**Hand-over note after the visit to the hand clinics**

The customer is a group of rehabilitation clinics with its own fitting workshop. They want a body-powered partial hand prosthesis for the left hand: four fingers and a thumb, for wearers who have lost their fingers but keep the base knuckles and a short stump on each. About 50 a year, fitted to order. It is a middle-priced product, and they watch cost.

**Given by the reference hand**
- Knuckles, little finger to index, with the hand spread: 27, 29 and 31 mm apart. They bend 80 degrees, the thumb's 55.
- Index, middle and ring stumps: 15 mm wide and thick at the knuckle, 13 wide at 15 mm, 11 at 20, ending at 22.
- Little stump: 11 wide, 13 thick, 14 long. Thumb: 12 wide, 13 thick, 15 long.
- Wrist: 67 by 45 mm.

**What it must do**
- Knuckle to tip: index and middle 85 to 105 mm, ring 80 to 105, little 60 to 75, thumb 55 to 70.
- Close round a 30 mm handle, hold a 17 mm marker between thumb and index, and let the thumb lie out of the way.
- Take 10 N on the pad of any fingertip as a short peak.
- Hold 5 N at every tip again and again, with no more than 200 kPa on the skin.
- Open as surely as it closes.
- Weigh at most 200 g.
- Measure at most 250 mm from end to end, with the wrist free to bend.
- Go on with the other hand alone.
- Stand daily wear, sweat and hand washing. What touches skin is judged to ISO 10993.
- Let a clinic technician change a broken finger within an hour.

Our side is a small precision workshop with machining, sheet metal, welding, plastics and rubber work and several kinds of printing, plus the usual subcontractors for castings, heat treatment and finishing, and hardware dealers.

# The design

**Where the force comes from**

The wearer has two possible sources of motion: the wrist and the knuckles. A wrist drive needs an anchor on the forearm. With the index straight, a device that ends at the wrist already measures about 224 mm, so 250 mm leaves no length for one. The knuckles bend 80 degrees under the wearer's own control, so each stump drives its own digit.

Cords could carry that motion to the outer joints. With 10 N on the finger pad, the middle joint needs about 0.5 N m; at a 6 mm radius that is 83 N of cord tension. A cord only pulls, so a spring would have to open the finger, and the stump would work against it. I use links, which push and pull: straightening the stump opens the hand.

Each finger has two crossed four-bars in series. In the first, the frame beside the knuckle is the fixed link. The back shell turns on the knuckle axis. A palm link runs from a second pivot, 7.5 mm toward the palm, to a pin near the back of the middle phalanx. In the second, a pad link runs from the back shell's ears to the tip. At 80 degrees of knuckle, a long finger's middle joint has turned 90 and its last joint 61. The thumb needs only the first loop.

**What the stump has to give**

The linkage multiplies movement, so the stump pays in torque. The load sits 13 mm ahead of the last joint. For a straight long finger the torque is 10 N × (85 + 1.08 × 41 + 0.72 × 13) mm = 1.39 N m. The stump presses about 14 mm ahead of the knuckle, so it gives 99 N. On some 190 mm² of stump that is 520 kPa. The rated 10 N is therefore a short peak for the skin as well as for the plastic.

With so little to spare, the cup must not rub. The palm link already spans the palm side of the stump and could serve as the cup. But seen from the stump, its pivot travels 7.8 mm forward between straight and fist, and a cup on it would travel too. I close the back shell into a ring instead. Floor, sides and cup turn with the knuckle, and the palm link passes outside.

That costs width. Each side stacks a 1.5 mm lug, a 0.2 gap, a 1.7 link eye, a 0.3 gap and a 1.2 cup wall: 4.9 mm. A 26 mm frame leaves 16.2 mm for a 15 mm stump. Wider frames would collide, as ring and little frame already pass with about 0.5 mm between them at the rear. The little finger's frame is 23 mm wide and leaves 13.2.

**Frames and plates**

The stump's push and the tip load leave 89 N toward the palm at the knuckle, and 0.53 N m. On the middle finger, 23.5 mm back, where the plate's lip begins to bear the arms, that makes 2.6 N m. Two arms of 3.2 × 2 mm then see 2620 / (2 × 2.13) = 615 MPa. Aluminium is out, and so is soft stainless. The frames are laser-cut from 2 mm 420 stainless, bent soft round a 3 mm radius and then hardened. The strip closes in a loop over the palm side, welded in its middle. The legs are too narrow to fold pivot lugs from, so 1.5 mm lugs are welded behind them and drilled in line afterwards.

At a frame's eyelets the back plate takes 3.2 N m. It is 2.7 mm thick there, under a 0.8 mm rebate. Over 26 mm of width less two 2.6 mm holes, that is 125 MPa. A printed PETG plate of this thickness would break at less than half the load. I mill both plates, 3.5 mm thick, from blocks of 6061-T6 and hard anodise them, because the swivels and the hinge run on them.

Little, ring and middle frame are fixed by two eyelets each. The index turns on a single eyelet, 10 degrees one way and 14 the other, so that it can meet the thumb. Its bar lands on the rebate's walls.

**A thumb that opposes and gets out of the way**

A fixed thumb post would suit one grip. I hang a small plate on a three-knuckle hinge along the back plate's edge and let the thumb frame swivel on it, 25 degrees each way. The hinge turns 184 degrees, from folded back to fully opposed, where a heel on the middle knuckle lands on the back plate. The swivel's domed rivet lies on the skin, so it is stainless and not brass.

**Printed links and their pivots**

Lengths change with every wearer and there are 50 hands a year, so the links are printed singly in clear PETG, with no tooling. Walls run from 1.2 mm in the cup's sides to 3.9 at the front of the palm link. The palm link is a strut: with the finger straight, 499 N mm at the middle joint over a 6.6 mm arm gives 76 N. In a fist the arm shrinks to 2.9 mm and the push rises to about 110 N. The fingers' palm links are printed on their sides, so that the beads run along them.

Printing hinges in place would save the pins, but a clearance wide enough to print free is loose on a 2 mm pivot. I use 22 bought steel pins, knurled at one end. They press into the outer cheeks and run in 2.05 mm bores in the inner eyes. No pivot is glued. At the frames, 20 turned brass bushes carry the links. The hardest worked takes about 60 N on 3.15 × 1.2 mm, or 16 MPa.

**Holding it on the hand**

Under load the plate's rear edge lifts. The hand bears the plate from the liner's front edge, 32.5 mm behind the middle finger's pivot. That makes 89 × 32.5 + 530 = 3.4 N m over 35 mm, or 98 N; with all four fingers at 10 N it is more than 300 N. Straps would adjust, but they have to be threaded and tightened with one hand. I choose a seamless sleeve of neoprene rubber, 1.5 mm thick and 70 Shore A, pressed in a mould round a two-part core and glued over the plate's back. Taking 35 mm of its length on both sides, it sees 0.9 MPa for one finger and about 3 MPa for four. Firm foam of 1.5 mm lines the plate. A 1 mm pad lies over the index and middle bones, and each stump cup has its own 1 mm pad.

There are no cables, hoses, motors or batteries.

**Assembly and repair**

1. Pin tip, pad link and middle shell together.
2. Weld the lugs to the frame, drill and harden it.
3. Slide in the back shell, put in its two bushes from inside and roll them over outside.
4. Lower the palm link through the frame's loop and rivet its two bushes.
5. Add the finger's end, press in the pins and glue in the stump pad.
6. Fix the four fingers to the plate, then glue on liner, pad and cuff.
7. Rivet the thumb to its plate and press in the hinge pin.

To change a fixed finger, the technician drills out two eyelets. The cuff's front rim stays behind them, so it need not come off.

**Check against the brief**

- Digit lengths: met, at 94 mm for index and middle (85 to 105), 92 ring (80 to 105), 68 little (60 to 75) and 62 thumb (55 to 70).
- Knuckles and wrist: met but for one spacing. The pivots stand 27.1, 28.3 and 30.7 mm apart and turn 80 degrees, the thumb's 55. Ring and middle frame must move 0.7 mm apart to reach 29. The sleeve is about 67 by 43 mm inside at its waist and stretches to the wrist.
- Stumps: met, if their ends are round. The long sockets narrow to 14.8 mm at 15 mm from the knuckle and 12.2 at 20, the ring's to 13.8 and 11.1. The little socket is only 9 mm wide at 14 mm, because its palm link dives early to the middle joint, so an 11 mm stump must round off over its last 2 mm. The thumb's is 12.2 mm wide at 15 mm. From floor to pad, the long sockets leave 15.7 mm, the little one 16 and the thumb's 14.7.
- Overall length: met, 224 mm of 250.
- Wrist free to bend: to be tested. The cuff closes round the wrist and runs 12 mm past its waist, so its rubber has to give there.
- 10 N peak: frames and plates have margin, at 615 of some 1300 MPa in hardened 420 and 125 of 276 in 6061-T6. In the printed shells, the corner at the cup's front foot has the least, since the load there pulls across the layers. To be tested. So is the skin, which bears more on the short stumps than on the long ones: by the forces in the next point, 200 × 10 / 2.8 = 710 kPa on the thumb and 200 × 10 / 1.7 = 1180 kPa on the little finger.
- 5 N repeated at 200 kPa: missed. Straight, index and middle give about 3.8 N, the ring 3.7, the thumb 2.8 and the little finger 1.7. This is the price of a slim frame and short stumps. No pad cures it on the little finger: 200 kPa on the whole stump gives 0.2 × 11 × 14² / 2 = 216 N mm, and 5 N acting 54 mm out, on the shortest finger allowed, takes 270 even before the links multiply it. Before release the clinics must say whether they allow a wrist drive, which breaks the 250 mm limit, ties up the wrist's bending and adds mass and cost, or accept these lower forces. On the back of the hand, one finger at 5 N presses (89 + 98) / 2 = 94 N through the liner, which takes 470 mm² at 200 kPa; how far it spreads has to be worked out. So has the printed links' fatigue life.
- Mass: missed. I allowed 170 g, but with the links printed solid my estimate is about 218 g, 84 of it in the links. Lighter infill would cost strength where it is short. So before release at least 18 g must come out of the frames and plates, which have margin; how far each can be slimmed has to be worked out, and it costs milling time. As 18 g only just reaches the limit, the first slimmed hand must be weighed. The model still has the frames and plates unslimmed.
- 30 mm handle and 17 mm marker: the joints have the travel; to be tested on a hand.
- Thumb out of the way: to be tested. The hinge has more travel than the wearer's own thumb, which sets how far it moves aside. Swung 20 degrees forward or more, the thumb frame touches the cuff before the heel lands, so the cuff's opening must be cut back there.
- Opening: met, the same links pull the finger open.
- One-handed fitting: to be tested. Nothing adjusts the cuff, it gives noticeably in a full grasp, and another hand size needs another mould.
- Sweat and skin: to be tested. Hardened 420 can stain in salt sweat and wants rinsing. Daily wear and hand washing need a trial too. ISO 10993 isn't shown for the rubber, foams, glue, PETG, anodised aluminium or steel; any that fails must be replaced before release.
- Finger change within an hour: to be tested.
- Cost: not costed. Milling, printing and a cuff mould for each hand size have to be priced first.

design.py (build123d, millimetres) builds the pieces and their assembly, and ends with product, the parts list, where each made piece names the folder of its shop programs. Its other words: bodies: what moves as one, the first standing still; joins: how the copies of a body hold; joints: a tree, each at 0 in the pose drawn; stops: copies that meet at the end of a range; loops: pins that close a linkage; order: each copy with the way it comes from, and how far; show: about six seconds of the product at work; stands: false if it is held, hung or bolted down; carries: the load of its use; yearly: how many are made in a year; spec: the ratings, loads, sizes and flows of such a product; drives: what moves each axis; tools: tool points with their payload. Part 1 of 2:

FILE: design.py
"""Body-powered partial hand prosthesis, left hand, lying on its back: x along the fingers, y toward the thumb, z out of the palm."""
import cmath
import functools
import math
from collections import namedtuple

from build123d import *


PIN_D = 2.0
TIP_LOAD = 10  # newtons on any digit

# The frames are strips of sheet, bent soft and then hardened
SHEET = 2.0
BEND_R = 1.5 * SHEET
BEND_OUT = BEND_R + SHEET
NOOK = 0.5

# Frames, measured from the knuckle pivot: x forward, z toward the palm
FRAME_BOTTOM = -12.1
FRAME_FRONT = 4.5
KNEE = FRAME_FRONT - BEND_OUT  # where arm and loop sweep round into the leg
STRIP = 1.5  # width of legs and loop, and thickness of the lugs
ARM_WIDTH = 3.2
ARM_STEP = -7.5
STEP_RUN = 1.5
ARM_NOOK = 1.0
HEEL_ROUND = 1.5
LOOP_ROUND = 2.5
LUG_EDGE = 3.2
LUG_ROUND = 1.5
BASE_HOLES = 0.43  # apart, as a part of the frame's width
LINK_PIVOT = (-0.5, 7.5)

# Brass eyelets: head (across, high), shoulder (across, long), shank (across, long), rolled end (across, high), bore
Eyelet = namedtuple("Eyelet", "head shoulder shank rolled bore")
LEAD = 0.2
FLANGE_EDGE = 0.3

# Knuckle pivots: the eyelet's head is sunk in the eye, its shoulder seats on the lug, and it is rolled over outside it
ROOT_GAP = 0.2  # between a lug and the eye beside it
CHEEK = 2.2  # thickness of the back shell's eyes at the knuckle, outside the stump's cup
LINK_CHEEK = 1.7  # thickness of the palm link's eyes
BUSH_HOLE = 3.2
BUSH_RECESS = (4.8, 0.5)
LUG_HOLE = 2.4
BUSH = Eyelet((4.4, 0.4), (BUSH_HOLE - 0.05, ROOT_GAP + LINK_CHEEK - BUSH_RECESS[1] + 0.1), (LUG_HOLE - 0.1, STRIP), (4.0, 0.4), 1.4)

# The frames lie in rebates in the backs of the two aluminium plates, and are held by eyelets that are rolled over on the steel
PLATE = 3.5  # both are as thick as they need to be under the rebates
PLATE_LIP = 3.0  # the back plate reaches so far past the bars of the fixed frames, and bears their arms
MILL_R = 2.0  # inside corners of the plates' outlines and rebates
REBATE = 0.8
REBATE_PLAY = 0.3
LAP = PLATE - REBATE
EYELET_HOLE = 2.6
EYELET = Eyelet((5.0, 0.5), (EYELET_HOLE - 0.1, LAP), (EYELET_HOLE - 0.1, SHEET), (4.2, 0.5), 1.5)

# Swivels of index and thumb: the shoulder turns in the plate, and each swing ends on a wall of the rebate
SWIVEL_BORE = 5.0
SWIVEL_MOUTH = 5.6  # countersink that leads the index swivel's eyelet in
SWIVEL_HOLE = 4.0
SWIVEL_PLAY = 0.15
SWIVEL = Eyelet((8.0, 1.2), (SWIVEL_BORE - 0.08, LAP + SWIVEL_PLAY), (SWIVEL_HOLE - 0.1, SHEET), (6.2, 0.6), 2.6)
DOME = SWIVEL._replace(head=(7.5, 2.0))
LOBE_R = 4.2
INDEX_SWING = (-10, 14)
THUMB_SWING = (-25, 25)
TAB_WIDTH = 2 * LOBE_R
TAB_LENGTH = 11.5
JOGGLE = 1.3
JOGGLE_ANGLE = 20
JOGGLE_SETBACK = 1.2

# Finger joints: a pin is a push fit in both outer cheeks, bites into one with its knurled end, and runs free in the inner eyes
PIN_SEAT = PIN_D
PIN_FREE = 2.05
PIN_PLAY = 0.02
KNURL = (2.08, 1.8)  # its mean diameter and length
EYE_R = 2.6
JOINT_EYE_R = 3.0

# Printed links: the thin backs, and the gap between two that pass each other
SKIN = 1.5
GAP = 0.3

# Back shell, from the knuckle pivot
SHELL_BACK = -9.3
SHELL_REAR = 1.5
SHELL_WIDE = 10.0  # as wide as the frame up to here
SHELL_EYE_R = 3.8
LEG_ROOM = 20.0  # so much of the frame's leg lies along the rim in a fist
SHELL_FLANK = (-2.9, -2.4)  # where the slanted rear edge leaves the eye
SKIN_ROOM = 1.2  # the rim stays so far from the palm link's eye in a fist
EAR_R = 3.1
EAR_ROOT = 1.5
EAR_NECK = 0.4  # the ears are so much thicker at their foot
SEAM = -5.8  # the backs of two phalanges butt this far behind the middle joint

# Palm link, from its pivot on the frame
LINK_EYE_R = 3.2
LINK_FLANK = (-2.45, 2.0)
WEB_REAR = 3.0
WEB_BEVEL = (5.6, 4.4)
WEB_ROUND = 4.0
WEB_TAPER = 0.5
WEB_THICK = 1.5  # inside, the web is a vault over the stump's cup
VAULT_R = 12.0
VAULT_FLAT = 0.6
WEB_NOSE = 2.0  # the web's front edge is bevelled: the next phalanx passes it in a fist
BRIDGE = (1.5, 3.5)  # ties the two sides of a finger's link below the window: its rear face from the web's front edge, and its top
LINK_WAIST = 4.5  # so far behind the web's front edge, the link passes into the back shell
LINK_SLIM = 9.6  # so far from its end, the link passes between the eyes of the next phalanx
LINK_NECK = (7.5, 1.2)  # length and top of the arms that pass under the middle joint
LINK_WALL = (1.5, 3.9)  # thickness of a finger link's sides along the cup, and at the web's front edge
LINK_BELLY = (3.4, 1.7)  # its depth under the window, and the bevel that clears the back shell's facets
LINK_EDGE = (-2.3, 0.7)  # the side's edge lies as low as a fist allows: its height behind, and above the back shell's rim in front
CROSS_BAR = (6.4, 4.2)  # closes the thumb link's window: its rear and front face from the link's end
CHEEK_ROOM = ((-4.8, 3.9), 4.3)  # where the thumb tip's cheeks dip into the window's sides in a fist: centre from the link's end, and radius
WINDOW_SIDE = (1.2, 3.0)  # thickness of the thumb link's sides along the cup, and beside the window
WINDOW_ROUND = 1.5

# Stump cups, from the knuckle pivot: an arch closes each back shell to a ring that turns with the stump, and the palm link passes outside it
CUP_WALL = 1.2  # thickness of its sides, beside the palm link's eyes
CUP_REAR = 7.0  # the rear edge of its crown
CUP_HEEL = (4.5, 6.0)  # where its rear edge rises from the shell's eye, and with what radius
CUP_TOE_R = 8.0  # its front edge sweeps into the shell's floor
# crown, fall: height of its inner face at the rear edge, and its slope; nose, throat, foot: its front edge at the crown, level with the pivot, and in the floor; wall: thickness of its sides at that foot
Cup = namedtuple("Cup", "crown fall nose throat foot wall")

# Stump pads: a tongue behind the cup, and a half oval in it
STUMP_PAD = 1.0
PAD_WRAP = 65  # degrees to each side of the crown
TONGUE = 8.0
TONGUE_ROUND = 2.0
OVAL_NOSE = 0.85  # its radius, as a part of the half width

# Middle shell and pad link, from the middle joint
END_JOINT_RISE = 1.5
PAD_PIVOT = (-0.65, 4.3)
RIM = [(7.2, 1.5, 1), (6.0, -0.9), (3.2, -0.9), (2.4, 0), (-2.3, 1.9), (SEAM, -3.2)]  # dips for the pad link's pin
RIM_FRONT = 2.0
CHANNEL_TAPER = (7.0, 8.0)
END_SEAM = 1.3
END_SLEEVE_R = 1.9  # covers the end joint's pin between the eyes
PAD_SETBACK = 12.0
PAD_NOSE = (3.5, 0.8)  # overhangs the tip's rim in a fist: so far, and so thick at its end
PAD_RISE = 0.5
PAD_UNDER = (5.2, 4.4)  # its skirt, behind and in front
PAD_EAVES = 6.1  # where its arch springs
PAD_CORE = 2.1
PAD_HOOD = (-1.6, 2.6)  # covers the pin between the ears: its rear end, and where it rises into the pad
PAD_LEAN = 0.9

# Tips, from their pivots
CHEEK_R = 2.7
CHEEK_GAP = 0.4
TIP_ROOT = 3.0
TIP_WAIST = 0.5
TIP_WALL = 0.1  # more than the shells' wall
NOSE_WALL = 4.5
THUMB_EAR = (-1.0, 1.5)
THUMB_LUG = 4.5
THUMB_POCKET = (3.2, 1.8)  # depth and corner bevel
# the tips' ogive: part of the length, and what is left there of width, back and palm side
OGIVE = [(0, 1, 1, 1), (0.25, 0.95, 0.92, 0.96), (0.5, 0.83, 0.77, 0.85), (0.7, 0.67, 0.61, 0.7), (0.85, 0.49, 0.45, 0.52), (0.95, 0.29, 0.27, 0.31), (1, 0.06, 0.06, 0.06)]

# half: half widths at the middle and end joints; flat: half width of the flat back there; depth: back to middle joint; bevel: depth of the facets; fill: inside the back shell's corners; wall, eye, arm: thickness of the shells,
# of the middle shell's eyes, and of the palm link's arms; socket, window: the link keeps its full width until 2 beyond the first, and its web stops so far from its end; rim, ramp: the shell's side rises from that height to the ear between two distances from the seam, with a radius;
# crank, tip_crank: the links' pins from those joints; palm, nose: the tip's palm side and point from its pivot; travel: of the knuckle; web: height of the palm link; oval: length of the stump pad's half oval; cup: the stump's cup
Digit = namedtuple("Digit", "width proximal middle tip half flat depth bevel fill wall eye arm socket window rim ramp crank tip_crank palm nose travel web oval cup")
LONG = Digit(26, 44, 28, 22, (11, 9), (5.5, 3.8), 11.5, 4.6, 2, 2.2, 2.6, 3, 11, 11.5, -1.1, (-12, 0, 20), (-3.3, -5.9), (-2.2, -5.5), 7, -5.5, 80, 11.4, 13, Cup(9.8, 4, 24, 23, 28, 2))
RING = LONG._replace(proximal=42, socket=9, rim=-0.7, cup=Cup(9.8, 4, 22, 21, 26, 2))
LITTLE = Digit(23, 35, 17, 16, (10, 7), (5, 3.2), 11.5, 3.6, 3, 2.3, 2.2, 2.6, 9, 12.3, -0.7, (-5, 1, 10), (-3.4, -6.3), (-2.8, -5.4), 5.5, -5, 80, 11.4, 9, Cup(9.8, 5, 18, 15, 18.5, 1.8))
THUMB = Digit(24, 38, 0, 24, (11, 10), (6, 5.5), 11.5, 4.6, 1.5, 2.2, 2.4, 3, 4, 13.5, -0.7, (-4, 2, 8), (-3.2, -5.3), None, 6.5, -4, 55, 8.5, 9, Cup(9.8, 13, 18, 16, 21, 1.2))

# A digit's frame. arm, bar: length of the arms and width of the cross bar; loop: its length; top: its outer face, from the knuckle pivot
Fork = namedtuple("Fork", "digit arm bar loop top", defaults=(6.0, 16, 20.2))
FORKS = {
    "little": Fork(LITTLE, 27),
    "ring": Fork(RING, 34),
    "middle": Fork(LONG, 37),
    "index": Fork(LONG, 26),
    "thumb": Fork(THUMB, 15, 5.0, 10.5, 17.8),
}

# Where the fingers stand on the plate: knuckle pivot, splay, bend of the knuckle as drawn
Stand = namedtuple("Stand", "x y splay bend")
FINGERS = {
    "little": Stand(-22.5, -38.5, -17, 16),
    "ring": Stand(-7.5, -16, -15, 16),
    "middle": Stand(3.5, 10.8, -12, 17),
    "index": Stand(4.5, 41.5, -3, 17),
}
THUMB_BEND = 12
THUMB_SPLAY = 31

# Back plate: level under index and middle finger, creased toward the little finger, and turned up toward the thumb's hinge
PLATE_Z = 1.8
CREASE_Y = 3.0
CREASE_ANGLE = 4
CREASE_R = 4.0
PLATE_EDGE = 52.0
PLATE_REAR = [(-51, 49), (-58.5, 36), (-63, 20), (-65.5, -3), (-70, -23.5)]
PLATE_CORNER = 1.5
PLATE_LOBE = 6.0
PLATE_CHAMFER = 5.0  # of the corner between hinge and index frame
LINER = 1.5  # firm foam on the skin side, up to the frames
LINER_EDGE = 46.0
LINER_CREASE_R = 4 * LINER
PLATE_PAD = [(-24, 45), (-30, 28.5), (-39, 18.5), (-58, 24), (-50, 45)]
PLATE_PAD_THICK = 1.0

# The thumb's hinge: three knuckles, milled with the plates
HINGE = (54.8, 7.8)
HINGE_X = (-48.5, -26.5)
KNUCKLE = 5.7
KNUCKLE_R = 2.75
KNUCKLE_NOOK = 1.5
HINGE_GAP = 0.3
KNUCKLE_ROOM = KNUCKLE_R + GAP
EDGE_ANGLE = 30
EDGE_FACES = (-2.0, PLATE - 2.0)  # back and skin side of the turned-up edge and of the thumb plate, from the hinge's axis
HEEL = (4.3, 7.5, 4.0)  # on the middle knuckle: reaches so far over the back plate's edge, and runs out so far along the thumb plate, with a radius
THUMB_PLATE_ANGLE = 58
THUMB_OPPOSED = 100  # the heel lands when the thumb plate stands at this angle to the back plate
THUMB_PLATE_LENGTH = 30.0
THUMB_PLATE_ROUND = 3.0
THUMB_POST = (-42.0, 18.0)

# Cuff: one seamless sleeve of neoprene rubber, 70 Shore A, which stretches over the hand
CUFF_WALL = 1.5
CUFF_SLANT = 11  # of the wrist's rim; the rows lie parallel to it
CUFF_BACK = PLATE_Z - CUFF_WALL
CUFF_MID = 20.0
CUFF_WRIST = -121
CUFF_WAIST = -109
# x, y from, y to, height, rise toward the thumb, width of the back's corners, fullness of the oval
CUFF_ROWS = [
    (-131, -40, 33, 50, 0.2, 26, 2.3),
    (-120, -35, 35, 48.5, 0.16, 24, 2.3),
    (CUFF_WAIST, -32, 38, 46.5, 0.1, 21, 2.3),
    (-98, -33.5, 43, 45, 0.1, 17, 2.3),
    (-87, -38.5, 49, 45, 0.16, 12, 2.3),
    (-76, -43.5, 53.5, 44.5, 0.26, 8, 2.3),
    (-65, -47, 55, 42.5, 0.2, 7, 2.3),
    (-54, -49.5, 54, 39.5, 0.08, 7, 2.3),
    (-43, -52, 53, 35.5, 0, 7, 2.5),
    (-32, -53, 52.5, 31.5, -0.04, 7, 2.9),
    (-21, -53, 51, 27, -0.04, 7, 2.9),
]
# the rims seen from above, on the back of the hand and on the palm
FRONT_BACK = [(-54, -55), (-52, -41), (-46, -22), (-39, 2), (-32, 26), (-24.5, 43), (-21, 53), (-17, 70)]
FRONT_PALM = [(-51, -55), (-49.5, -40), (-46, -20), (-40.5, 3), (-33, 22), (-24.5, 37), (-17, 52), (-15, 70)]
OPENING_BACK = [(-69, 82), (-68, 66), (-65, 58), (-60, 51), (-54, 48), (-48, 47.5), (-42, 47.5), (-36, 47.5), (-31, 47.5), (-27.5, 48.5), (-25.5, 52), (-25, 62), (-25, 82)]
OPENING_PALM = [(-62, 82), (-65, 65), (-70, 53), (-73, 38), (-71, 23), (-64, 15), (-55, 15.5), (-45.5, 22.5), (-38.5, 35), (-31.5, 44), (-25.8, 49.5), (-24.5, 62), (-24, 82)]
FRONT_RIM = [(3, FRONT_BACK), (12, FRONT_PALM)]
OPENING_RIM = [(14, OPENING_BACK), (27, OPENING_PALM)]


def turned(point, angle):
    p = complex(*point) * cmath.rect(1, math.radians(angle))
    return p.real, p.imag


def plus(a, b):
    return a[0] + b[0], a[1] + b[1]


def heading(a, b):
    return math.degrees(math.atan2(b[1] - a[1], b[0] - a[0]))


def tan(angle):
    return math.tan(math.radians(angle))


def curl_of(anchor, pivot, crank, angle):
    """Crossed four-bar: how far the next phalanx turns on its pivot when this one has turned by angle against the link's anchor."""
    length, now = math.dist(anchor, plus(pivot, crank)), turned(anchor, -angle)
    reach, arm = math.dist(now, pivot), math.hypot(*crank)
    opening = math.degrees(math.acos((reach**2 + arm**2 - length**2) / (2 * reach * arm)))
    return (heading(pivot, now) + opening - heading((0, 0), crank) + 180) % 360 - 180


def middle_joint(d):
    return d.proximal, SHELL_BACK + d.depth


def end_joint(d):
    return d.middle, END_JOINT_RISE


def bends(d, knuckle):
    """Angles of the middle and end joints at that angle of the knuckle."""
    second = curl_of(LINK_PIVOT, middle_joint(d), d.crank, knuckle)
    return second, curl_of(PAD_PIVOT, end_joint(d), d.tip_crank, second) if d.middle else 0


def ear_points(d):
    """The pins in a back shell's ears."""
    return [middle_joint(d), plus(middle_joint(d), PAD_PIVOT)] if d.middle else [middle_joint(d)]


def link_length(d):
    return math.dist(LINK_PIVOT, plus(middle_joint(d), d.crank))


def root_half(d):
    return d.width / 2 - STRIP - ROOT_GAP


def layer(d, joint, k):
    """Outer face of the k-th layer of the middle (0) or end (1) joint, counted inward."""
    return d.half[joint] - sum(thick + GAP for thick in (d.wall, d.eye)[:k])


def facets(half, flat, back, bevel, inset=0.0):
    """One side of a faceted section: flat back, bevel, side. bevel is its depth, negative where the flat lies on top."""
    slope, way = math.degrees(math.atan2(abs(bevel), half - flat)), math.copysign(1, bevel)
    return [(flat - inset * tan(slope / 2), back + way * inset), (half - inset, back + bevel + way * inset * tan(45 - slope / 2))]


def trough(rows, inset=0.0, rounding=0.0):
    """A faceted body through rows (x, half width, half flat, back, bevel); with inset, the room inside it."""
    radius = [rounding - inset] if rounding else []
    with BuildPart() as body:
        for x, half, flat, back, bevel in rows:
            side = [(*corner, *radius) for corner in facets(half, flat, back, bevel, inset)] + [(half - inset, back + math.copysign(30 + inset, bevel))]
            with BuildSketch(Plane.YZ.offset(x)):
                outline(both_sides(side, (-1, 1)))
        loft(ruled=True)
    return body.part


def hollow(rows, sides, fills):
    """The room in a trough with a thin back; for each row, the thickness of the sides, and how far the corners are filled."""
    inner = [(x, half + SKIN - side, flat + SKIN - side - fill, back, bevel + fill) for (x, half, flat, back, bevel), side, fill in zip(rows, sides, fills)]
    return trough(inner, SKIN)


def both_sides(side, flip=(1, -1)):
    return side + [(a * flip[0], b * flip[1], *radius) for a, b, *radius in reversed(side)]


def outline(points, mode=Mode.ADD):
    """A polygon in the open sketch; a point (x, y, r) is a rounded corner."""
    corners = [p[:2] for p in points]
    if sum(a[0] * b[1] - a[1] * b[0] for a, b in zip(corners, corners[1:] + corners[:1])) < 0:
        corners.reverse()
    with BuildSketch() as shape:
        Polygon(*corners, align=None)
        for x, y, r in (p for p in points if len(p) == 3):
            fillet(shape.vertices().sort_by_distance((x, y, 0))[0], r)
    add(shape.sketch, mode=mode)


def disc(at, radius, mode=Mode.ADD):
    with Locations(at):
        Circle(radius, mode=mode)


def bar(a, b, radius, mode=Mode.ADD):
    with Locations(((a[0] + b[0]) / 2, (a[1] + b[1]) / 2)):
        SlotCenterToCenter(math.dist(a, b), 2 * radius, rotation=heading(a, b), mode=mode)


def sector(inner, outer, start, end, at=(0, 0), mode=Mode.ADD):
    """Part of a ring in the open sketch, from one angle to another."""
    arcs = [Edge.make_three_point_arc(*(plus(at, turned((r, 0), a)) for a in (start, (start + end) / 2, end))) for r in (inner, outer)]
    add(Face(Wire([*arcs, *(Edge.make_line(arcs[0] @ k, arcs[1] @ k) for k in (0, 1))])), mode=mode)


def cross_holes(places, diameter):
    with BuildSketch(Plane.XZ) as holes:
        with Locations(*places):
            Circle(diameter / 2)
    return holes.sketch


# ---------------------------------------------------------------- printed links
def bush_room(d):
    """The bore through both eyes at the knuckle, and the recesses for the eyelets' heads."""
    with BuildPart() as room:
        extrude(cross_holes([(0, 0)], BUSH_HOLE), d.width, both=True)
        extrude(cross_holes([(0, 0)], BUSH_RECESS[0]), root_half(d) - LINK_CHEEK + BUSH_RECESS[1], both=True)
    return room.part


def vault_line(radius, top):
    """Across a vault: a narrow flat, and an arc on each side."""
    def point(side, angle):
        y, z = turned((0, radius), -angle)
        return side * (VAULT_FLAT + y), top - radius + z

    return Plane.YZ * Wire([Edge.make_line(point(-1, 0), point(1, 0)), *(Edge.make_three_point_arc(*(point(side, angle) for angle in (0, 45, 90))) for side in (1, -1))])


def vault(d, radius, top):
    """All that lies under that line, along a proximal phalanx."""
    foot = [Vector(0, side * (VAULT_FLAT + radius), z) for side, z in ((1, top - radius), (1, -d.width), (-1, -d.width), (-1, top - radius))]
    with BuildPart() as room:
        extrude(Face(Wire([*vault_line(radius, top).edges(), *Wire.make_polygon(foot, close=False).edges()])), d.proximal, dir=(1, 0, 0), both=True)
    return room.part


def cup_radius(d):
    return root_half(d) - LINK_CHEEK - GAP - CUP_WALL - VAULT_FLAT


def cup_axes(d):
    """At the rear edge of the cup's inner face, with x along its crown."""
    return Pos(CUP_REAR, 0, d.cup.crown) * Rot(0, d.cup.fall, 0)


def cup_plan(d, walls=(0, 0)):
    """The cup tapers inside the palm link's sides as they lie when the digit is straight; with walls, the room in it."""
    straight = heading(LINK_PIVOT, plus(middle_joint(d), d.crank))
    (knee, wide), (waisted, narrow) = ((plus(LINK_PIVOT, turned((x, LINK_EDGE[0]), straight))[0], half - GAP) for x, half in link_sides(d))
    toe = wide + (narrow - wide) * (d.cup.foot - knee) / (waisted - knee)
    with BuildSketch() as plan:
        outline(both_sides([(-SHELL_EYE_R - 1, wide - walls[0]), (knee, wide - walls[0]), (d.cup.foot, toe - walls[1])]))
    return plan.sketch


def cup_side(d):
    """Seen from the side, the cup grows out of the shell's eye and floor."""
    sole, top, (heel, heel_r) = SHELL_BACK + SKIN + GAP, d.cup.crown + SKIN + GAP, CUP_HEEL
    with BuildSketch(Plane.XZ) as side:
        outline([(0, 0), (heel, sole), (d.cup.foot, sole), (d.cup.throat, 0, CUP_TOE_R), (d.cup.nose, top), (CUP_REAR, top), (heel, SHELL_EYE_R, heel_r), (0, SHELL_EYE_R)])
        disc((0, 0), SHELL_EYE_R)
    return side.sketch


def stump_cup(d):
    """The palm side of the stump's socket, open in front."""
    with BuildPart() as room:
        extrude(cup_plan(d, (CUP_WALL, d.cup.wall)), d.width, both=True)
        add(cup_axes(d) * vault(d, cup_radius(d), 0), mode=Mode.INTERSECT)
    with BuildPart() as cup:
        extrude(cup_plan(d), d.width, both=True)
        add(cup_axes(d) * vault(d, VAULT_R - GAP, SKIN), mode=Mode.INTERSECT)
        extrude(cup_side(d), d.width, both=True, mode=Mode.INTERSECT)
        add(room.part, mode=Mode.SUBTRACT)
    return cup.part


def cup_feet(d):
    """Beside the cup, the back shell is solid up to its rims."""
    with BuildPart() as feet:
        extrude(cup_side(d), d.width, both=True)
        extrude(cup_plan(d, (CUP_WALL, d.cup.wall)), d.width, both=True, mode=Mode.SUBTRACT)
    return feet.part


def back_shell(d):
    """Proximal phalanx: the stump's socket, with eyes for the frame and ears for the next phalanx."""
    joint, seam, under = middle_joint(d), d.proximal + SEAM, SHELL_BACK - 1
    flare, root_wall = d.width / 2 - d.half[0], d.width / 2 - root_half(d) + CHEEK
    rows = [(x, d.half[0] + more, d.flat[0] + more, SHELL_BACK, d.bevel) for x, more in ((-6, flare), (SHELL_WIDE, flare), (seam + d.ramp[0] / 4, EAR_NECK), (d.proximal - 2, 0), (d.proximal + 4, 0))]
    closed = turned(LINK_PIVOT, -d.travel)
    ear, dip = plus(joint, PAD_PIVOT if d.middle else THUMB_EAR), min(closed[1] - LINK_EYE_R - SKIN_ROOM, d.rim)
    back = [SHELL_FLANK, (SHELL_REAR, SHELL_BACK + SKIN), (SHELL_REAR, under), (seam, under), (seam, joint[1] - EAR_R, EAR_ROOT), (joint[0], joint[1] - EAR_R)]
    rim = [(ear[0], ear[1] + EAR_R), (seam + d.ramp[1], ear[1] + EAR_R - 0.5, 3), (seam + d.ramp[0], d.rim, d.ramp[2]), (closed[0] + 3, dip), (0, dip), (0, 0)]
    corner = (FRAME_FRONT, -FRAME_FRONT * tan(d.travel / 2))
    with BuildPart() as inside:
        add(hollow(rows, (root_wall, root_wall, d.wall + EAR_NECK, d.wall, d.wall), (d.fill, d.fill, 0, 0, 0)))  # its corners are filled where the rim dips
        add(cup_feet(d), mode=Mode.SUBTRACT)
    with BuildPart() as shell:
        add(trough(rows))
        add(inside.part, mode=Mode.SUBTRACT)
        with BuildSketch(Plane.XZ) as side_view:
            outline(back + rim)
            disc((0, 0), SHELL_EYE_R)
            bar(joint, ear, EAR_R)
            fillet(side_view.vertices().sort_by_distance((SHELL_EYE_R, dip, 0))[0], LINK_EYE_R + GAP)
        extrude(amount=d.width, both=True, mode=Mode.INTERSECT)
        with BuildSketch(Plane.XY.offset(d.rim)):  # in a fist, the palm link's taper lies between the rims
            outline(both_sides([(closed[0] + x + 1, half + GAP) for x, half in link_taper(d)]))
        extrude(amount=d.width, mode=Mode.SUBTRACT)
        if not d.middle:  # the thumb's root is narrower than the window's sides, which dip into the shell when it is straight
            with BuildSketch(Plane.XY.offset(SHELL_BACK + d.bevel + SKIN)):
                outline(both_sides([(web_front(d) - LINK_WAIST - GAP, layer(d, 0, 1) + GAP), (seam + d.ramp[0], layer(d, 0, 1) + GAP), (seam, layer(d, 0, 1))]))
            extrude(amount=d.width, mode=Mode.SUBTRACT)
        for side in (1, -1):  # room for the frame's legs, on whose fronts the shell lands when the digit is straight and in a fist
            with BuildSketch(Plane.XZ.offset(side * root_half(d))):
                outline([(FRAME_FRONT, under), corner, plus(corner, turned((LEG_ROOM, 0), 90 - d.travel)), (-d.width, d.width), (-d.width, under)])
            extrude(amount=side * 2 * STRIP, mode=Mode.SUBTRACT)
        add(stump_cup(d))
        add(bush_room(d), mode=Mode.SUBTRACT)
        extrude(cross_holes(ear_points(d), PIN_SEAT), d.width, both=True, mode=Mode.SUBTRACT)
    return shell.part


def web_front(d):
    return link_length(d) - d.window


def link_taper(d):
    """Where the palm link narrows from the width of the frame to the room in the back shell."""
    return (d.socket + 2, root_half(d)), (web_front(d) - LINK_WAIST, layer(d, 0, 1))


def link_sides(d):
    """Inside, the palm link keeps the width between its eyes until its sides are down to a thin wall, and then follows its taper."""
    ((wide, root), (waisted, waist)), wall = link_taper(d), (LINK_WALL if d.middle else WINDOW_SIDE)[0]
    return (wide + (LINK_CHEEK - wall) * (waisted - wide) / (root - waist), root - LINK_CHEEK), (waisted, waist - wall)


def socket_plan(d):
    """One side of the room in a palm link: a finger's narrows to its solid eye, the thumb's runs on as a square window."""
    end, front, waist, slot = link_length(d), web_front(d), layer(d, 0, 1), layer(d, 0, 2) - d.arm
    sides = [(-5, root_half(d) - LINK_CHEEK), *link_sides(d)]
    if not d.middle:
        return [*sides, (front, waist - WINDOW_SIDE[1], 6), (end - CROSS_BAR[0], waist - WINDOW_SIDE[1], WINDOW_ROUND)]
    return [*sides, (front, waist - LINK_WALL[1]), (front + 1, slot, 1), (end, slot)]


def web_under(d):
    return d.web - WEB_THICK


def palm_link(d):
    """The coupler from the frame to the back of the next phalanx; it straddles the stump's cup, and never touches the stump."""
    end, front, slim = link_length(d), web_front(d), layer(d, 0, 2)
    ((wide, root), (waisted, waist)), (belly, bevel) = link_taper(d), LINK_BELLY
    plan = ((-4, root, 1), (wide, root, 1), (waisted, waist, WEB_TAPER), (end + 4, waist, WEB_TAPER))
    neck, rear, slot, above = end - LINK_NECK[0], front - BRIDGE[0], slim - d.arm, d.web + 1
    web = [LINK_FLANK, (WEB_REAR, web_under(d) - GAP), (WEB_REAR, above)]
    if d.middle:
        web += [(front - WEB_NOSE - 1, above), (front + WEB_NOSE, d.web - 2 * WEB_NOSE, 2), (front + WEB_NOSE + 0.3, LINK_NECK[1], 2.5)]
        narrowing = [(end - LINK_SLIM - 0.4 - (2 * root - slim) / 2, 2 * root), (end - LINK_SLIM - 0.4, slim, 2)]
    else:
        web += [(front, above), (front, web_under(d) - WEB_NOSE, 3), (neck - WEB_NOSE, LINK_NECK[1], 4)]
        narrowing = [(end - CROSS_BAR[1], 2 * root), (end - CROSS_BAR[1], slim, NOOK)]
    arms = [(end, LINK_NECK[1]), (end, -EYE_R), (neck, -belly, 6), (waisted + 3.2, -belly, 3), (waisted - 0.8, d.rim + LINK_EDGE[1], 6), (2 * LINK_EYE_R, LINK_EDGE[0], 10), turned((LINK_EYE_R, 0), -80), (0, 0)]
    with BuildPart() as room:
        with BuildSketch():
            outline(both_sides(socket_plan(d)))
        extrude(amount=d.width, both=True)
        if d.middle:
            with BuildSketch(Plane.XZ):
                outline([(-5, -d.depth), (rear, -d.depth), (rear, BRIDGE[1], 1.5), (neck, BRIDGE[1]), (neck, above), (-5, above)])
            extrude(amount=d.width, both=True, mode=Mode.INTERSECT)
        add(vault(d, VAULT_R, web_under(d)), mode=Mode.INTERSECT)
    with BuildPart() as link:
        add(trough([(x, half, half - WEB_BEVEL[0] * part, d.web, -WEB_BEVEL[1] * part) for x, half, part in plan], 0, WEB_ROUND))
        with BuildSketch():
            outline(both_sides([(-5, 2 * root), *narrowing, (end + 5, slim)]))
        extrude(amount=d.width, both=True, mode=Mode.INTERSECT)
        add(room.part, mode=Mode.SUBTRACT)
        with BuildSketch(Plane.XZ):
            outline(web + arms)
            disc((0, 0), LINK_EYE_R)
            disc((end, 0), EYE_R)
        extrude(amount=d.width, both=True, mode=Mode.INTERSECT)
        with BuildSketch(Plane.YZ.offset(waisted - 3)):
            for side in (1, -1):
                outline([(side * (waist - bevel - 1), -belly - 1), (side * (waist + 2), -belly - 1), (side * (waist + 2), bevel + 2 - belly)])
        extrude(amount=end, dir=(1, 0, 0), mode=Mode.SUBTRACT)
        if not d.middle:  # the thumb tip's lug lies between two eyes on the cross bar; a finger has one solid eye
            with BuildSketch():
                outline(both_sides([(end - EYE_R - CHEEK_GAP - GAP, slot, NOOK), (end + 5, slot)]))
            extrude(amount=d.width, both=True, mode=Mode.SUBTRACT)
            for side in (1, -1):
                with BuildSketch(Plane.XZ.offset(side * slim)):
                    disc(plus((end, 0), CHEEK_ROOM[0]), CHEEK_ROOM[1])
                extrude(amount=side * d.width, mode=Mode.SUBTRACT)
        add(bush_room(d), mode=Mode.SUBTRACT)
        extrude(cross_holes([(end, 0)], PIN_FREE), d.width, both=True, mode=Mode.SUBTRACT)
    return link.part


def ear_room(d, side):
    """What the back shell's ear sweeps on one side of the next phalanx."""
    ear, room = turned(PAD_PIVOT if d.middle else THUMB_EAR, -bends(d, d.travel)[0] - 3), EAR_R + GAP
    root = [(SEAM - 1, -room - EAR_ROOT - 1), (SEAM, -room - EAR_ROOT), (SEAM + EAR_ROOT, -room)]
    with BuildPart() as recess:
        with BuildSketch(Plane.XZ.offset(side * layer(d, 0, 1))):
            bar((0, 0), ear, room)
            outline([*root, (0, -room), (ear[0] + room, ear[1]), (ear[0] + (room if d.middle else 0), d.depth), (SEAM - 1, d.depth)])
        extrude(amount=side * 2 * d.wall)
    return recess.part


def middle_shell(d):
    """Middle phalanx: a faceted channel, let in at both ends for the ears of its neighbours."""
    joint, under = end_joint(d), -d.depth - 1
    rows = [(SEAM - 1, d.half[0] + 0.2, d.flat[0], -d.depth, d.bevel), (d.middle + 3, d.half[1] - 0.1, d.flat[1], -d.depth, d.bevel)]
    wide, narrow = (layer(d, k, 1) - d.eye for k in (0, 1))
    crank, top, nose = plus(joint, d.tip_crank), joint[1] + RIM_FRONT, d.middle + 4
    cheek = crank[0] - CHEEK_R - CHEEK_GAP
    front = [(d.middle - END_SEAM, under), (d.middle - END_SEAM, 0.5 - d.depth), (cheek, crank[1] - 1.8), (cheek, crank[1] + 1.8), (d.middle, joint[1] - EYE_R), (d.middle, top)]
    with BuildPart() as inside:
        with BuildSketch():
            outline(both_sides([(SEAM - 2, wide), (CHANNEL_TAPER[0], wide), (d.middle - CHANNEL_TAPER[1], narrow), (nose, narrow)]))
        extrude(amount=d.width, both=True)
        add(trough(rows, SKIN), mode=Mode.INTERSECT)
    with BuildPart() as shell:
        add(trough(rows))
        add(inside.part, mode=Mode.SUBTRACT)
        with BuildSketch(Plane.XZ):
            outline([(SEAM, under), *front, *RIM])
            disc((0, 0), JOINT_EYE_R)
            disc(joint, EYE_R)
        extrude(amount=d.width, both=True, mode=Mode.INTERSECT)
        for side in (1, -1):
            add(ear_room(d, side), mode=Mode.SUBTRACT)
            with BuildSketch(Plane.XZ.offset(side * layer(d, 1, 1))):  # the recess for the tip's cheek
                outline([(cheek - 0.1, crank[1]), (nose, crank[1]), (nose, top + 1), (d.middle - d.palm, top + 1)])
            extrude(amount=side * 2 * d.wall, mode=Mode.SUBTRACT)
        extrude(cross_holes([joint], 2 * END_SLEEVE_R), narrow + GAP, both=True)
        extrude(cross_holes([(0, 0), joint], PIN_FREE), d.width, both=True, mode=Mode.SUBTRACT)
        extrude(cross_holes([d.crank], PIN_SEAT), d.width, both=True, mode=Mode.SUBTRACT)
    return shell.part


def pad_link(d):
    """The gripping face of the middle phalanx, and the coupler from the back shell's ears to the tip."""
    end, face = plus(end_joint(d), d.tip_crank), END_JOINT_RISE + d.palm + PAD_RISE
    (rear, rise), front, top = PAD_HOOD, d.middle - PAD_SETBACK, PAD_PIVOT[1] + PAD_CORE
    nose, core, (under, skirt) = front + PAD_NOSE[0], layer(d, 1, 2), PAD_UNDER
    wings = ((rear - 1, layer(d, 0, 1)), (rise, layer(d, 0, 1)), (nose + 1, d.half[1] - 1))
    with BuildPart() as link:
        with BuildSketch(Plane.XZ):
            outline([(rear, under), (rise, under), (front, skirt), (nose, face - PAD_NOSE[1]), (nose, face + 1), (rise + PAD_LEAN * (face + 1 - top), face + 1), (rise, top), (PAD_PIVOT[0], top), (rear, top - GAP)])
        extrude(amount=d.width, both=True)
        for x, half in wings:
            with BuildSketch(Plane.YZ.offset(x)):
                with BuildLine():
                    ThreePointArc((half, PAD_EAVES), (0, face), (-half, PAD_EAVES))
                    Polyline((-half, PAD_EAVES), (-half, 0), (half, 0), (half, PAD_EAVES))
                make_face()
        loft(ruled=True, mode=Mode.INTERSECT)
        with BuildSketch(Plane.XZ):  # the core dives under the end joint to the tip's crank
            outline([plus(PAD_PIVOT, (0, -PAD_CORE)), (front - 4, 1), plus(end, (-1.4, -2.15)), plus(end, (0, EYE_R)), plus(end, (-3.8, 2.6)) + (1.5,), (front, 2.6, 1), (front, under + GAP), (PAD_PIVOT[0], under + GAP)])
            disc(end, EYE_R)
        extrude(amount=core, both=True)
        extrude(cross_holes([PAD_PIVOT], 2 * PAD_CORE), layer(d, 0, 2), both=True)
        extrude(cross_holes([PAD_PIVOT, end], PIN_FREE), d.width, both=True, mode=Mode.SUBTRACT)
    return link.part


def tip_section(d, x, wide, back, palm, inset):
    """The faceted back and the half-oval palm side of a tip, shrunk toward its point."""
    def shrunk(y, z):
        return Vector(x, y * wide, d.nose + (z - d.nose) * (palm if z > d.nose else back))

    half, rise = d.half[1] - inset, END_JOINT_RISE if d.middle else 0
    oval = [shrunk(half * math.cos(t), TIP_WAIST + (d.palm - inset - TIP_WAIST) * math.sin(t)) for t in (k * math.pi / 12 for k in range(13))]
    side = facets(d.half[1], d.flat[1], -d.depth - rise, d.bevel, inset)[::-1]
    corners = [oval[0], *(shrunk(*corner) for corner in both_sides(side, (-1, 1))), oval[-1]]
    return Face(Wire([Edge.make_spline(oval, parameters=list(range(13))), *(Edge.make_line(a, b) for a, b in zip(corners, corners[1:]))]))


def tip_body(d, inset=0.0):
    """The tip's outside; with inset, its hollow."""
    root = TIP_ROOT if d.middle else 0
    length = d.tip - root - (NOSE_WALL if inset else 0)
    sections = [tip_section(d, root + part * length, *left, inset) for part, *left in OGIVE]
    with BuildPart() as body:
        loft(sections)
        extrude(sections[0], root + 7 + inset, dir=(-1, 0, 0))
    return body.part


def fingertip(d):
    """Distal phalanx: a hollow point whose cheeks carry the end joint and the pad link's pin."""
    back, above, room = -d.depth - END_JOINT_RISE, d.palm + 1, EYE_R + CHEEK_GAP
    lobe, floor = d.tip_crank[0] - CHEEK_R, d.tip_crank[1] - room
    cheek = [(0.8, above), (-CHEEK_R, TIP_WAIST, 2), (lobe, d.tip_crank[1] + 0.7, 2), (lobe, d.tip_crank[1] - 1.5, 2), (GAP - END_SEAM, back + 0.6)]
    with BuildPart() as tip:
        add(tip_body(d))
        add(tip_body(d, d.wall + TIP_WALL), mode=Mode.SUBTRACT)
        with BuildSketch(Plane.XZ):
            outline([(GAP - END_SEAM, back - 1), (d.tip + 1, back - 1), (d.tip + 1, above), *cheek])
        extrude(amount=d.width, both=True, mode=Mode.INTERSECT)
        with BuildSketch(Plane.XZ):  # room for the eyes of middle shell and pad link
            outline([(lobe - 1, floor), (room, floor), (room, TIP_WAIST), (-1.2, above), (lobe - 1, above)])
            disc((0, 0), room)
        extrude(amount=d.half[1] - d.wall, both=True, mode=Mode.SUBTRACT)
        extrude(cross_holes([(0, 0), d.tip_crank], PIN_SEAT), d.width, both=True, mode=Mode.SUBTRACT)
    return tip.part


def make_thumb_tip():
    """The thumb's distal phalanx: cheeks for the back shell's ears, and a lug in the middle for the palm link's pin."""
    d = THUMB
    slot, floor, above, (deep, bevel) = layer(d, 0, 1) - d.eye, SKIN - d.depth, d.palm + 1, THUMB_POCKET
    with BuildPart() as room:
        add(tip_body(d, d.wall + TIP_WALL))
        split(bisect_by=Plane.YZ.offset(TIP_ROOT))
    with BuildPart() as tip:
        add(tip_body(d))
        add(room.part, mode=Mode.SUBTRACT)
        with BuildSketch(Plane.YZ.offset(deep)):
            outline(both_sides([(slot, above), (slot, floor + bevel), (slot - bevel, floor)], (-1, 1)))
        extrude(amount=SEAM - deep - 1, mode=Mode.SUBTRACT)
        with BuildSketch(Plane.XZ):
            outline([(SEAM, floor - SKIN / 2), (2, floor - SKIN / 2), plus(d.crank, (2.1, 1.4)), plus(d.crank, (-2.5, 0))])
            disc(d.crank, EYE_R)
        extrude(amount=THUMB_LUG / 2, both=True)
        with BuildSketch(Plane.XZ):
            outline([(SEAM, -d.depth - 1), (d.tip + 1, -d.depth - 1), (d.tip + 1, above), (2, above), (-JOINT_EYE_R, 1.2, 2), (-JOINT_EYE_R - CHEEK_GAP, -1), RIM[-1]])
        extrude(amount=d.width, both=True, mode=Mode.INTERSECT)
        add([ear_room(d, side) for side in (1, -1)], mode=Mode.SUBTRACT)
        extrude(cross_holes([(0, 0)], 2 * END_SLEEVE_R), slot + GAP, both=True)
        extrude(cross_holes([(0, 0)], PIN_FREE), d.width, both=True, mode=Mode.SUBTRACT)
        extrude(cross_holes([d.crank], PIN_SEAT), d.width, both=True, mode=Mode.SUBTRACT)
    return tip.part


def stump_pad_skin(d):
    """The glued face, in the cup's axes: a tongue behind the cup, and a half oval of three arcs in it."""
    half = VAULT_FLAT + cup_radius(d) * math.sin(math.radians(PAD_WRAP))
    radius = OVAL_NOSE * half
    flank = (d.oval**2 + half**2 - 2 * d.oval * radius) / (2 * (half - radius))
    x, y = plus((d.oval - radius, 0), turned((radius, 0), heading((0, half - flank), (d.oval - radius, 0))))
    with BuildPart() as plan:
        with BuildSketch() as shape:
            with BuildLine():
                Polyline((0, -half), (-TONGUE, -half), (-TONGUE, half), (0, half))
                RadiusArc((0, half), (x, y), flank)
                ThreePointArc((x, y), (d.oval, 0), (x, -y))
                RadiusArc((x, -y), (0, -half), flank)
            make_face()
            fillet(shape.vertices().group_by(Axis.X)[0], TONGUE_ROUND)
        extrude(amount=d.web, both=True)
    return Shell((Shell.extrude(Pos(-2 * TONGUE, 0, 0) * vault_line(cup_radius(d), 0), (d.proximal, 0, 0)) & plan.part).faces())


def stump_pad(d):
    """Firm foam in the back shell's cup; its tongue keeps the cup's edge off the skin."""
    skin = stump_pad_skin(d)
    return Solid.thicken(skin, -STUMP_PAD * math.copysign(1, skin.faces()[0].normal_at().Z))


def make_long_back_shell():
    return back_shell(LONG)


def make_ring_back_shell():
    return back_shell(RING)


def make_little_back_shell():
    return back_shell(LITTLE)


def make_thumb_back_shell():
    return back_shell(THUMB)


def make_long_palm_link():
    return palm_link(LONG)


def make_ring_palm_link():
    return palm_link(RING)


def make_little_palm_link():
    return palm_link(LITTLE)


def make_thumb_palm_link():
    return palm_link(THUMB)


def make_middle_shell():
    return middle_shell(LONG)


def make_little_middle_shell():
    return middle_shell(LITTLE)


def make_pad_link():
    return pad_link(LONG)


def make_little_pad_link():
    return pad_link(LITTLE)


def make_fingertip():
    return fingertip(LONG)


def make_little_fingertip():
    return fingertip(LITTLE)


def make_stump_pad():
    return stump_pad(LONG)


def make_thumb_stump_pad():
    return stump_pad(THUMB)


def make_little_stump_pad():
    return stump_pad(LITTLE)


# ---------------------------------------------------------------- frames
def frame_rear(f):
    return FRAME_FRONT - f.arm


def swivel_point(f):
    return frame_rear(f) + (f.bar / 2 if f.digit.middle else -TAB_LENGTH), 0


def frame_holes(f):
    return [(swivel_point(f)[0], side * f.digit.width * BASE_HOLES / 2) for side in (1, -1)]


def frame_base(f):
    """A flat U: the bar, and two arms that step in to the width of the legs."""
    rear, half = frame_rear(f), f.digit.width / 2
    step = max(ARM_STEP, rear + f.bar + 2 * ARM_NOOK)
    with BuildSketch() as base:
        outline(both_sides([(rear, half, HEEL_ROUND), (KNEE, half), (KNEE, half - STRIP), (step + STEP_RUN, half - STRIP, ARM_NOOK), (step, half - ARM_WIDTH, NOOK), (rear + f.bar, half - ARM_WIDTH, ARM_NOOK)]))
    return base.sketch


def frame_loop(f):
    rear, half = FRAME_FRONT - f.loop, f.digit.width / 2
    with BuildSketch() as loop:
        outline(both_sides([(rear, half, LOOP_ROUND), (KNEE, half), (KNEE, half - STRIP), (rear + STRIP, half - STRIP, LOOP_ROUND - STRIP)]))
    return loop.sketch


def frame(f, base):
    """One blank, bent twice: the arms sweep round into the legs, and these into a loop over the palm side of the stump, which is butt-welded in its middle"""
    low, high = FRAME_BOTTOM + BEND_OUT, f.top - BEND_OUT
    with BuildPart() as bent:
        with BuildSketch(Plane.XZ.offset(-f.digit.width / 2)):
            sector(BEND_R, BEND_OUT, -90, 0, (KNEE, low))
            outline([(FRAME_FRONT - SHEET, low), (FRAME_FRONT, low), (FRAME_FRONT, high), (FRAME_FRONT - SHEET, high)])
            sector(BEND_R, BEND_OUT, 0, 90, (KNEE, high))
        extrude(amount=STRIP, dir=(0, -1, 0))
        mirror(about=Plane.XZ)
        extrude(Pos(0, 0, FRAME_BOTTOM) * base, SHEET, dir=(0, 0, 1))
        extrude(Pos(0, 0, f.top) * frame_loop(f), SHEET, dir=(0, 0, -1))
    return bent.part


def lug_outline(hole=LUG_HOLE):
    rear, front, top = LINK_PIVOT[0] - LUG_EDGE, FRAME_FRONT - SHEET, LINK_PIVOT[1] + LUG_EDGE
    with BuildSketch() as plan:
        outline([(rear, -LUG_EDGE, LUG_ROUND), (front, -LUG_EDGE), (front, top), (rear, top, LUG_ROUND)])
        with Locations((0, 0), LINK_PIVOT):
            Circle(hole / 2, mode=Mode.SUBTRACT)
    return plan.sketch


def make_frame_lug():
    """Carries the two knuckle pivots; it is laser-welded flush behind a leg, which is too narrow to fold it from"""
    with BuildPart() as lug:
        extrude(lug_outline(), STRIP, dir=(0, 0, 1))
    return lug.part


def fixed_base(f, hole=EYELET_HOLE):
    with BuildSketch() as base:
        add(frame_base(f))
        with Locations(*frame_holes(f)):
            Circle(hole / 2, mode=Mode.SUBTRACT)
    return base.sketch


def index_base(bore=SWIVEL_HOLE):
    f = FORKS["index"]
    with BuildSketch() as base:
        add(frame_base(f))
        disc(swivel_point(f), LOBE_R)
        disc(swivel_point(f), bore / 2, Mode.SUBTRACT)
    return base.sketch


def thumb_tab(at, end, bore=SWIVEL_HOLE):
    with BuildSketch() as tab:
        outline([(at[0], -TAB_WIDTH / 2), (end, -TAB_WIDTH / 2), (end, TAB_WIDTH / 2), (at[0], TAB_WIDTH / 2)])
        disc(at, LOBE_R)
        disc(at, bore / 2, Mode.SUBTRACT)
    return tab.sketch

def joggle():
    """The thumb tab's step toward the plate: where it starts and ends along x, and its straight length."""
    sine, cosine = math.sin(math.radians(JOGGLE_ANGLE)), math.cos(math.radians(JOGGLE_ANGLE))
    straight = (JOGGLE - (BEND_R + BEND_OUT) * (1 - cosine)) / sine
    start = frame_rear(FORKS["thumb"]) - JOGGLE_SETBACK
    return start, start - (BEND_R + BEND_OUT) * sine - straight * cosine, straight


def thumb_base():
    """With the tab's root, which blends into the bar."""
    f = FORKS["thumb"]
    rear, start, half = frame_rear(f), joggle()[0], TAB_WIDTH / 2
    with BuildSketch() as base:
        add(frame_base(f))
        outline(both_sides([(start, half), (rear, half, ARM_NOOK), (rear, half + ARM_WIDTH), (rear + 1, half + ARM_WIDTH)]))
    return base.sketch


def make_little_frame():
    return frame(FORKS["little"], fixed_base(FORKS["little"]))


def make_ring_frame():
    return frame(FORKS["ring"], fixed_base(FORKS["ring"]))


def make_middle_frame():
    return frame(FORKS["middle"], fixed_base(FORKS["middle"]))


def make_index_frame():
    return frame(FORKS["index"], index_base())


def make_thumb_frame():
    f, (start, end, straight) = FORKS["thumb"], joggle()
    low, high = (start, FRAME_BOTTOM + BEND_OUT), (end, FRAME_BOTTOM + JOGGLE - BEND_R)
    with BuildPart() as bent:
        add(frame(f, thumb_base()))
        with BuildSketch(Plane.XZ):
            sector(BEND_R, BEND_OUT, -90 - JOGGLE_ANGLE, -90, low)
            outline([plus(low, turned((0, -r), -JOGGLE_ANGLE)) for r in (BEND_R, BEND_OUT)] + [plus(high, turned((0, r), -JOGGLE_ANGLE)) for r in (BEND_R, BEND_OUT)])
            sector(BEND_R, BEND_OUT, 90 - JOGGLE_ANGLE, 90, high)
        extrude(amount=TAB_WIDTH / 2, both=True)
        extrude(Pos(0, 0, FRAME_BOTTOM + JOGGLE) * thumb_tab(swivel_point(f), end), SHEET, dir=(0, 0, 1))
    return bent.part


# ---------------------------------------------------------------- plates
CREASE = (CREASE_Y, PLATE_Z)
FIXED = ("little", "ring", "middle")
MIDDLE_KNUCKLE = (HINGE_X[0] + KNUCKLE + HINGE_GAP, HINGE_X[1] - KNUCKLE - HINGE_GAP)
# folded back, the thumb plate's edge lands on the back plate at this angle
THUMB_FOLDED = EDGE_ANGLE - 180 + 2 * math.degrees(math.atan2(-EDGE_FACES[0], KNUCKLE_ROOM))
THUMB_HINGE = (round(THUMB_FOLDED - THUMB_PLATE_ANGLE, 1), THUMB_OPPOSED - THUMB_PLATE_ANGLE)


def frame_place(name):
    """Where a finger's frame lies, in its rebate in the back of the plate."""
    stand = FINGERS[name]
    roll = -CREASE_ANGLE if stand.y < CREASE_Y else 0
    lift = REBATE - FRAME_BOTTOM - SHEET - (SWIVEL_PLAY / 2 if name == "index" else 0)
    return Pos(stand.x, stand.y, PLATE_Z + (stand.y - CREASE_Y) * tan(roll)) * Rot(roll, 0, 0) * Rot(0, 0, stand.splay) * Pos(0, 0, lift)


def on_base(name, x, y):
    """A point of the face that a frame lays against the plate."""
    return frame_place(name) * Pos(x, y, FRAME_BOTTOM + SHEET)


FRAME_HOLES = [on_base(name, x, y) for name in FIXED for x, y in frame_holes(FORKS[name])]
INDEX_SWIVEL = on_base("index", *swivel_point(FORKS["index"])) * Pos(0, 0, SWIVEL_PLAY / 2)


def on_edge(along, above):
    """A point of the plate's turned-up edge, from the hinge's axis."""
    return plus(HINGE, turned((along, above), EDGE_ANGLE))


def creased(lift, radius):
    """A line across the hand, so far above the plate's back, up to its crease."""
    return [plus(CREASE, turned((-50, lift), -CREASE_ANGLE)), (CREASE_Y + lift * tan(CREASE_ANGLE / 2), PLATE_Z + lift, radius)]


def in_plan(name, points):
    """From a finger's frame to the plan of the plate."""
    return [(*tuple(on_base(name, x, y).position)[:2], *r) for x, y, *r in points]


def plate_front(lap, lip=0.0):
    """The front edge along the three fixed frames: it covers that part of their bars, and a lip beyond."""
    edge = []
    for name in FIXED:
        f = FORKS[name]
        x, half = frame_rear(f) + lap * f.bar + lip, f.digit.width / 2
        edge += in_plan(name, [(x, -half + (0 if name == "little" else HEEL_ROUND), MILL_R), (x, half - HEEL_ROUND, MILL_R)])
    return edge


def plate_plan(front, side):
    """That front edge, closed by the two arcs of the rear one; side: the edge toward the thumb."""
    middle, first = (HINGE_X[0], CREASE_Y), PLATE_REAR[0]
    with BuildSketch() as plan:
        outline([*front, (HINGE_X[0], side), first, middle, PLATE_REAR[-1]])
        with BuildLine():
            ThreePointArc(first, *PLATE_REAR[1:3])
            ThreePointArc(*PLATE_REAR[2:])
            Polyline(PLATE_REAR[-1], middle, first)
        make_face()
        split(bisect_by=Plane.XZ.offset(-side))
        fillet(plan.vertices().sort_by_distance((*PLATE_REAR[-1], 0))[0], PLATE_CORNER)
    return plan.sketch


def plate_outline():
    """With the tab from which the hinge's outer knuckles are cut."""
    f = FORKS["index"]
    front = frame_rear(f) + f.bar
    index = in_plan("index", [(front, HEEL_ROUND - f.digit.width / 2, 2), (front, PLATE_LOBE - 1)])
    with BuildSketch() as plan:
        add(plate_plan([*plate_front(1, PLATE_LIP), *index, (HINGE_X[1] + PLATE_CHAMFER, PLATE_EDGE, 2)], PLATE_EDGE))
        disc(tuple(INDEX_SWIVEL.position)[:2], PLATE_LOBE)
        outline([(x, y) for x, y in zip((*HINGE_X, *HINGE_X[::-1]), (LINER_EDGE, LINER_EDGE, HINGE[0] + KNUCKLE_ROOM, HINGE[0] + KNUCKLE_ROOM))])
        fillet(plan.vertices().sort_by_distance(on_base("index", front, -PLATE_LOBE).position)[0], PLATE_LOBE / 2)
        for x in HINGE_X:
            fillet(plan.vertices().sort_by_distance((x, PLATE_EDGE, 0))[0], MILL_R)
    return plan.sketch


def plate_section():
    """Across the hand, with the knuckle at its turned-up edge."""
    def face(lift, above, radius):
        start = (HINGE[1] + above / math.cos(math.radians(EDGE_ANGLE)) - PLATE_Z - lift) / tan(EDGE_ANGLE)
        return [*creased(lift, radius), (HINGE[0] - start, PLATE_Z + lift, radius), on_edge(0, above)]

    with BuildSketch() as section:
        outline(face(0, EDGE_FACES[0], CREASE_R + PLATE) + face(PLATE, EDGE_FACES[1], CREASE_R)[::-1])
        disc(HINGE, KNUCKLE_R)
        for above in EDGE_FACES:
            fillet(section.vertices().sort_by_distance((*on_edge(-KNUCKLE_R, above), 0))[0], KNUCKLE_NOOK)
    return Plane.YZ * section.sketch


def rebates():
    """The floor of each rebate in the back plate, and its outline there; the index bar's rear edge lands on one wall or the other."""
    reach, index, floors = LONG.width, FORKS["index"], []
    for name in FIXED:
        f = FORKS[name]
        with BuildSketch() as bed:
            RectangleRounded(reach, f.digit.width + 2 * SHEET, MILL_R, align=(Align.MIN, Align.CENTER))
        floors.append((on_base(name, frame_rear(f) - REBATE_PLAY, 0), bed.sketch))
    with BuildSketch() as swing:
        inner, outer = (turned((-index.bar / 2, side * (reach / 2 + SHEET)), stop) for side, stop in zip((-1, 1), INDEX_SWING))
        outline([(*inner, MILL_R), turned((-index.bar / 2, 0), INDEX_SWING[0]), turned((-index.bar / 2, 0), INDEX_SWING[1]), (*outer, MILL_R), (reach, outer[1], MILL_R), (reach, inner[1], MILL_R)])
        Circle(LOBE_R + REBATE_PLAY)
    return [*floors, (INDEX_SWIVEL, swing.sketch)]


def make_back_plate():
    """The main frame, on the back of the hand, with the two outer knuckles of the thumb's hinge; it is hard anodised, since the index swivel and the hinge run on it."""
    with BuildPart() as plate:
        extrude(plate_section(), 80, dir=(-1, 0, 0))
        extrude(plate_outline(), 20, dir=(0, 0, 1), mode=Mode.INTERSECT)
        with BuildSketch(Plane.YZ.offset(HINGE_X[0] + KNUCKLE)):
            with Locations(Location(HINGE, EDGE_ANGLE)):
                Rectangle(2 * KNUCKLE_ROOM, 4 * KNUCKLE_ROOM)
        extrude(amount=HINGE_X[1] - HINGE_X[0] - 2 * KNUCKLE, dir=(1, 0, 0), mode=Mode.SUBTRACT)
        with BuildSketch(Plane.YZ.offset(HINGE_X[0])):
            disc(HINGE, PIN_SEAT / 2)
        extrude(amount=HINGE_X[1] - HINGE_X[0], dir=(1, 0, 0), mode=Mode.SUBTRACT)
        for floor, bed in rebates():
            with BuildSketch(Plane(floor)):
                add(bed)
            extrude(amount=-2 * REBATE, mode=Mode.SUBTRACT)
        with Locations(*FRAME_HOLES):
            Hole(EYELET_HOLE / 2, 2 * PLATE)
        with Locations(INDEX_SWIVEL * Pos(0, 0, LAP)):
            CounterSinkHole(SWIVEL_BORE / 2, SWIVEL_MOUTH / 2, PLATE, 90)
    return plate.part


def thumb_plate_outline(start):
    with BuildSketch() as plan:
        outline([(HINGE_X[0], start), (HINGE_X[1], start), *((x, THUMB_PLATE_LENGTH, THUMB_PLATE_ROUND) for x in HINGE_X[::-1])])
    return plan.sketch


def on_heel(along, above):
    """A point of the back plate's edge, as the thumb plate sees it when the heel has landed."""
    return turned((along, above), EDGE_ANGLE - THUMB_OPPOSED)


def thumb_plate_section():
    """Through the middle knuckle and its heel."""
    (back, skin), (over, run, radius) = EDGE_FACES, HEEL
    heel = [on_heel(-over, skin + NOOK), on_heel(-over, skin), on_heel(-KNUCKLE_R, skin), on_heel(-KNUCKLE_R, 0)]
    with BuildSketch() as section:
        Circle(KNUCKLE_R)
        outline([(0, back), (THUMB_PLATE_LENGTH, back), (THUMB_PLATE_LENGTH, skin), (run, skin, radius), *heel])
        fillet(section.vertices().sort_by_distance((KNUCKLE_R, back, 0))[0], KNUCKLE_NOOK)
    return Plane.YZ * section.sketch


def thumb_rebate():
    """The tab's edges land on its two walls."""
    walls = [[plus(THUMB_POST, turned((x, side * TAB_WIDTH / 2), 90 - THUMB_SPLAY + stop)) for x in (0, THUMB_PLATE_LENGTH)] for side, stop in zip((-1, 1), THUMB_SWING)]
    with BuildSketch() as swing:
        outline([walls[0][0], (*walls[0][1], MILL_R), (*walls[1][1], MILL_R), walls[1][0]])
        disc(THUMB_POST, LOBE_R + REBATE_PLAY)
    return swing.sketch


def make_thumb_plate():
    """y runs from the hinge's axis toward the thumb, and z toward the skin; it is hard anodised like the back plate."""
    back, skin = EDGE_FACES
    with BuildPart() as plate:
        with BuildSketch(Plane.XY.offset(back)):
            add(thumb_plate_outline(KNUCKLE_ROOM))
        extrude(amount=PLATE)
        extrude(Pos(MIDDLE_KNUCKLE[0], 0, 0) * thumb_plate_section(), MIDDLE_KNUCKLE[1] - MIDDLE_KNUCKLE[0], dir=(1, 0, 0))
        with BuildSketch(Plane.YZ.offset(MIDDLE_KNUCKLE[0])):
            Circle(PIN_FREE / 2)
        extrude(amount=MIDDLE_KNUCKLE[1] - MIDDLE_KNUCKLE[0], dir=(1, 0, 0), mode=Mode.SUBTRACT)
        with BuildSketch(Plane.XY.offset(back)):
            add(thumb_rebate())
        extrude(amount=REBATE, mode=Mode.SUBTRACT)
        with Locations((*THUMB_POST, skin)):
            Hole(SWIVEL_BORE / 2, PLATE)
    return plate.part


def liner_outline():
    """It ends at the bars of the frames, and leaves their eyelets free."""
    f = FORKS["index"]
    rear = swivel_point(f)[0] - PLATE_LOBE
    index = in_plan("index", [(rear, HEEL_ROUND - f.digit.width / 2, 2)])
    return plate_plan([*plate_front(0), *index, (in_plan("index", [(rear, PLATE_LOBE)])[0][0], LINER_EDGE, 3)], LINER_EDGE)
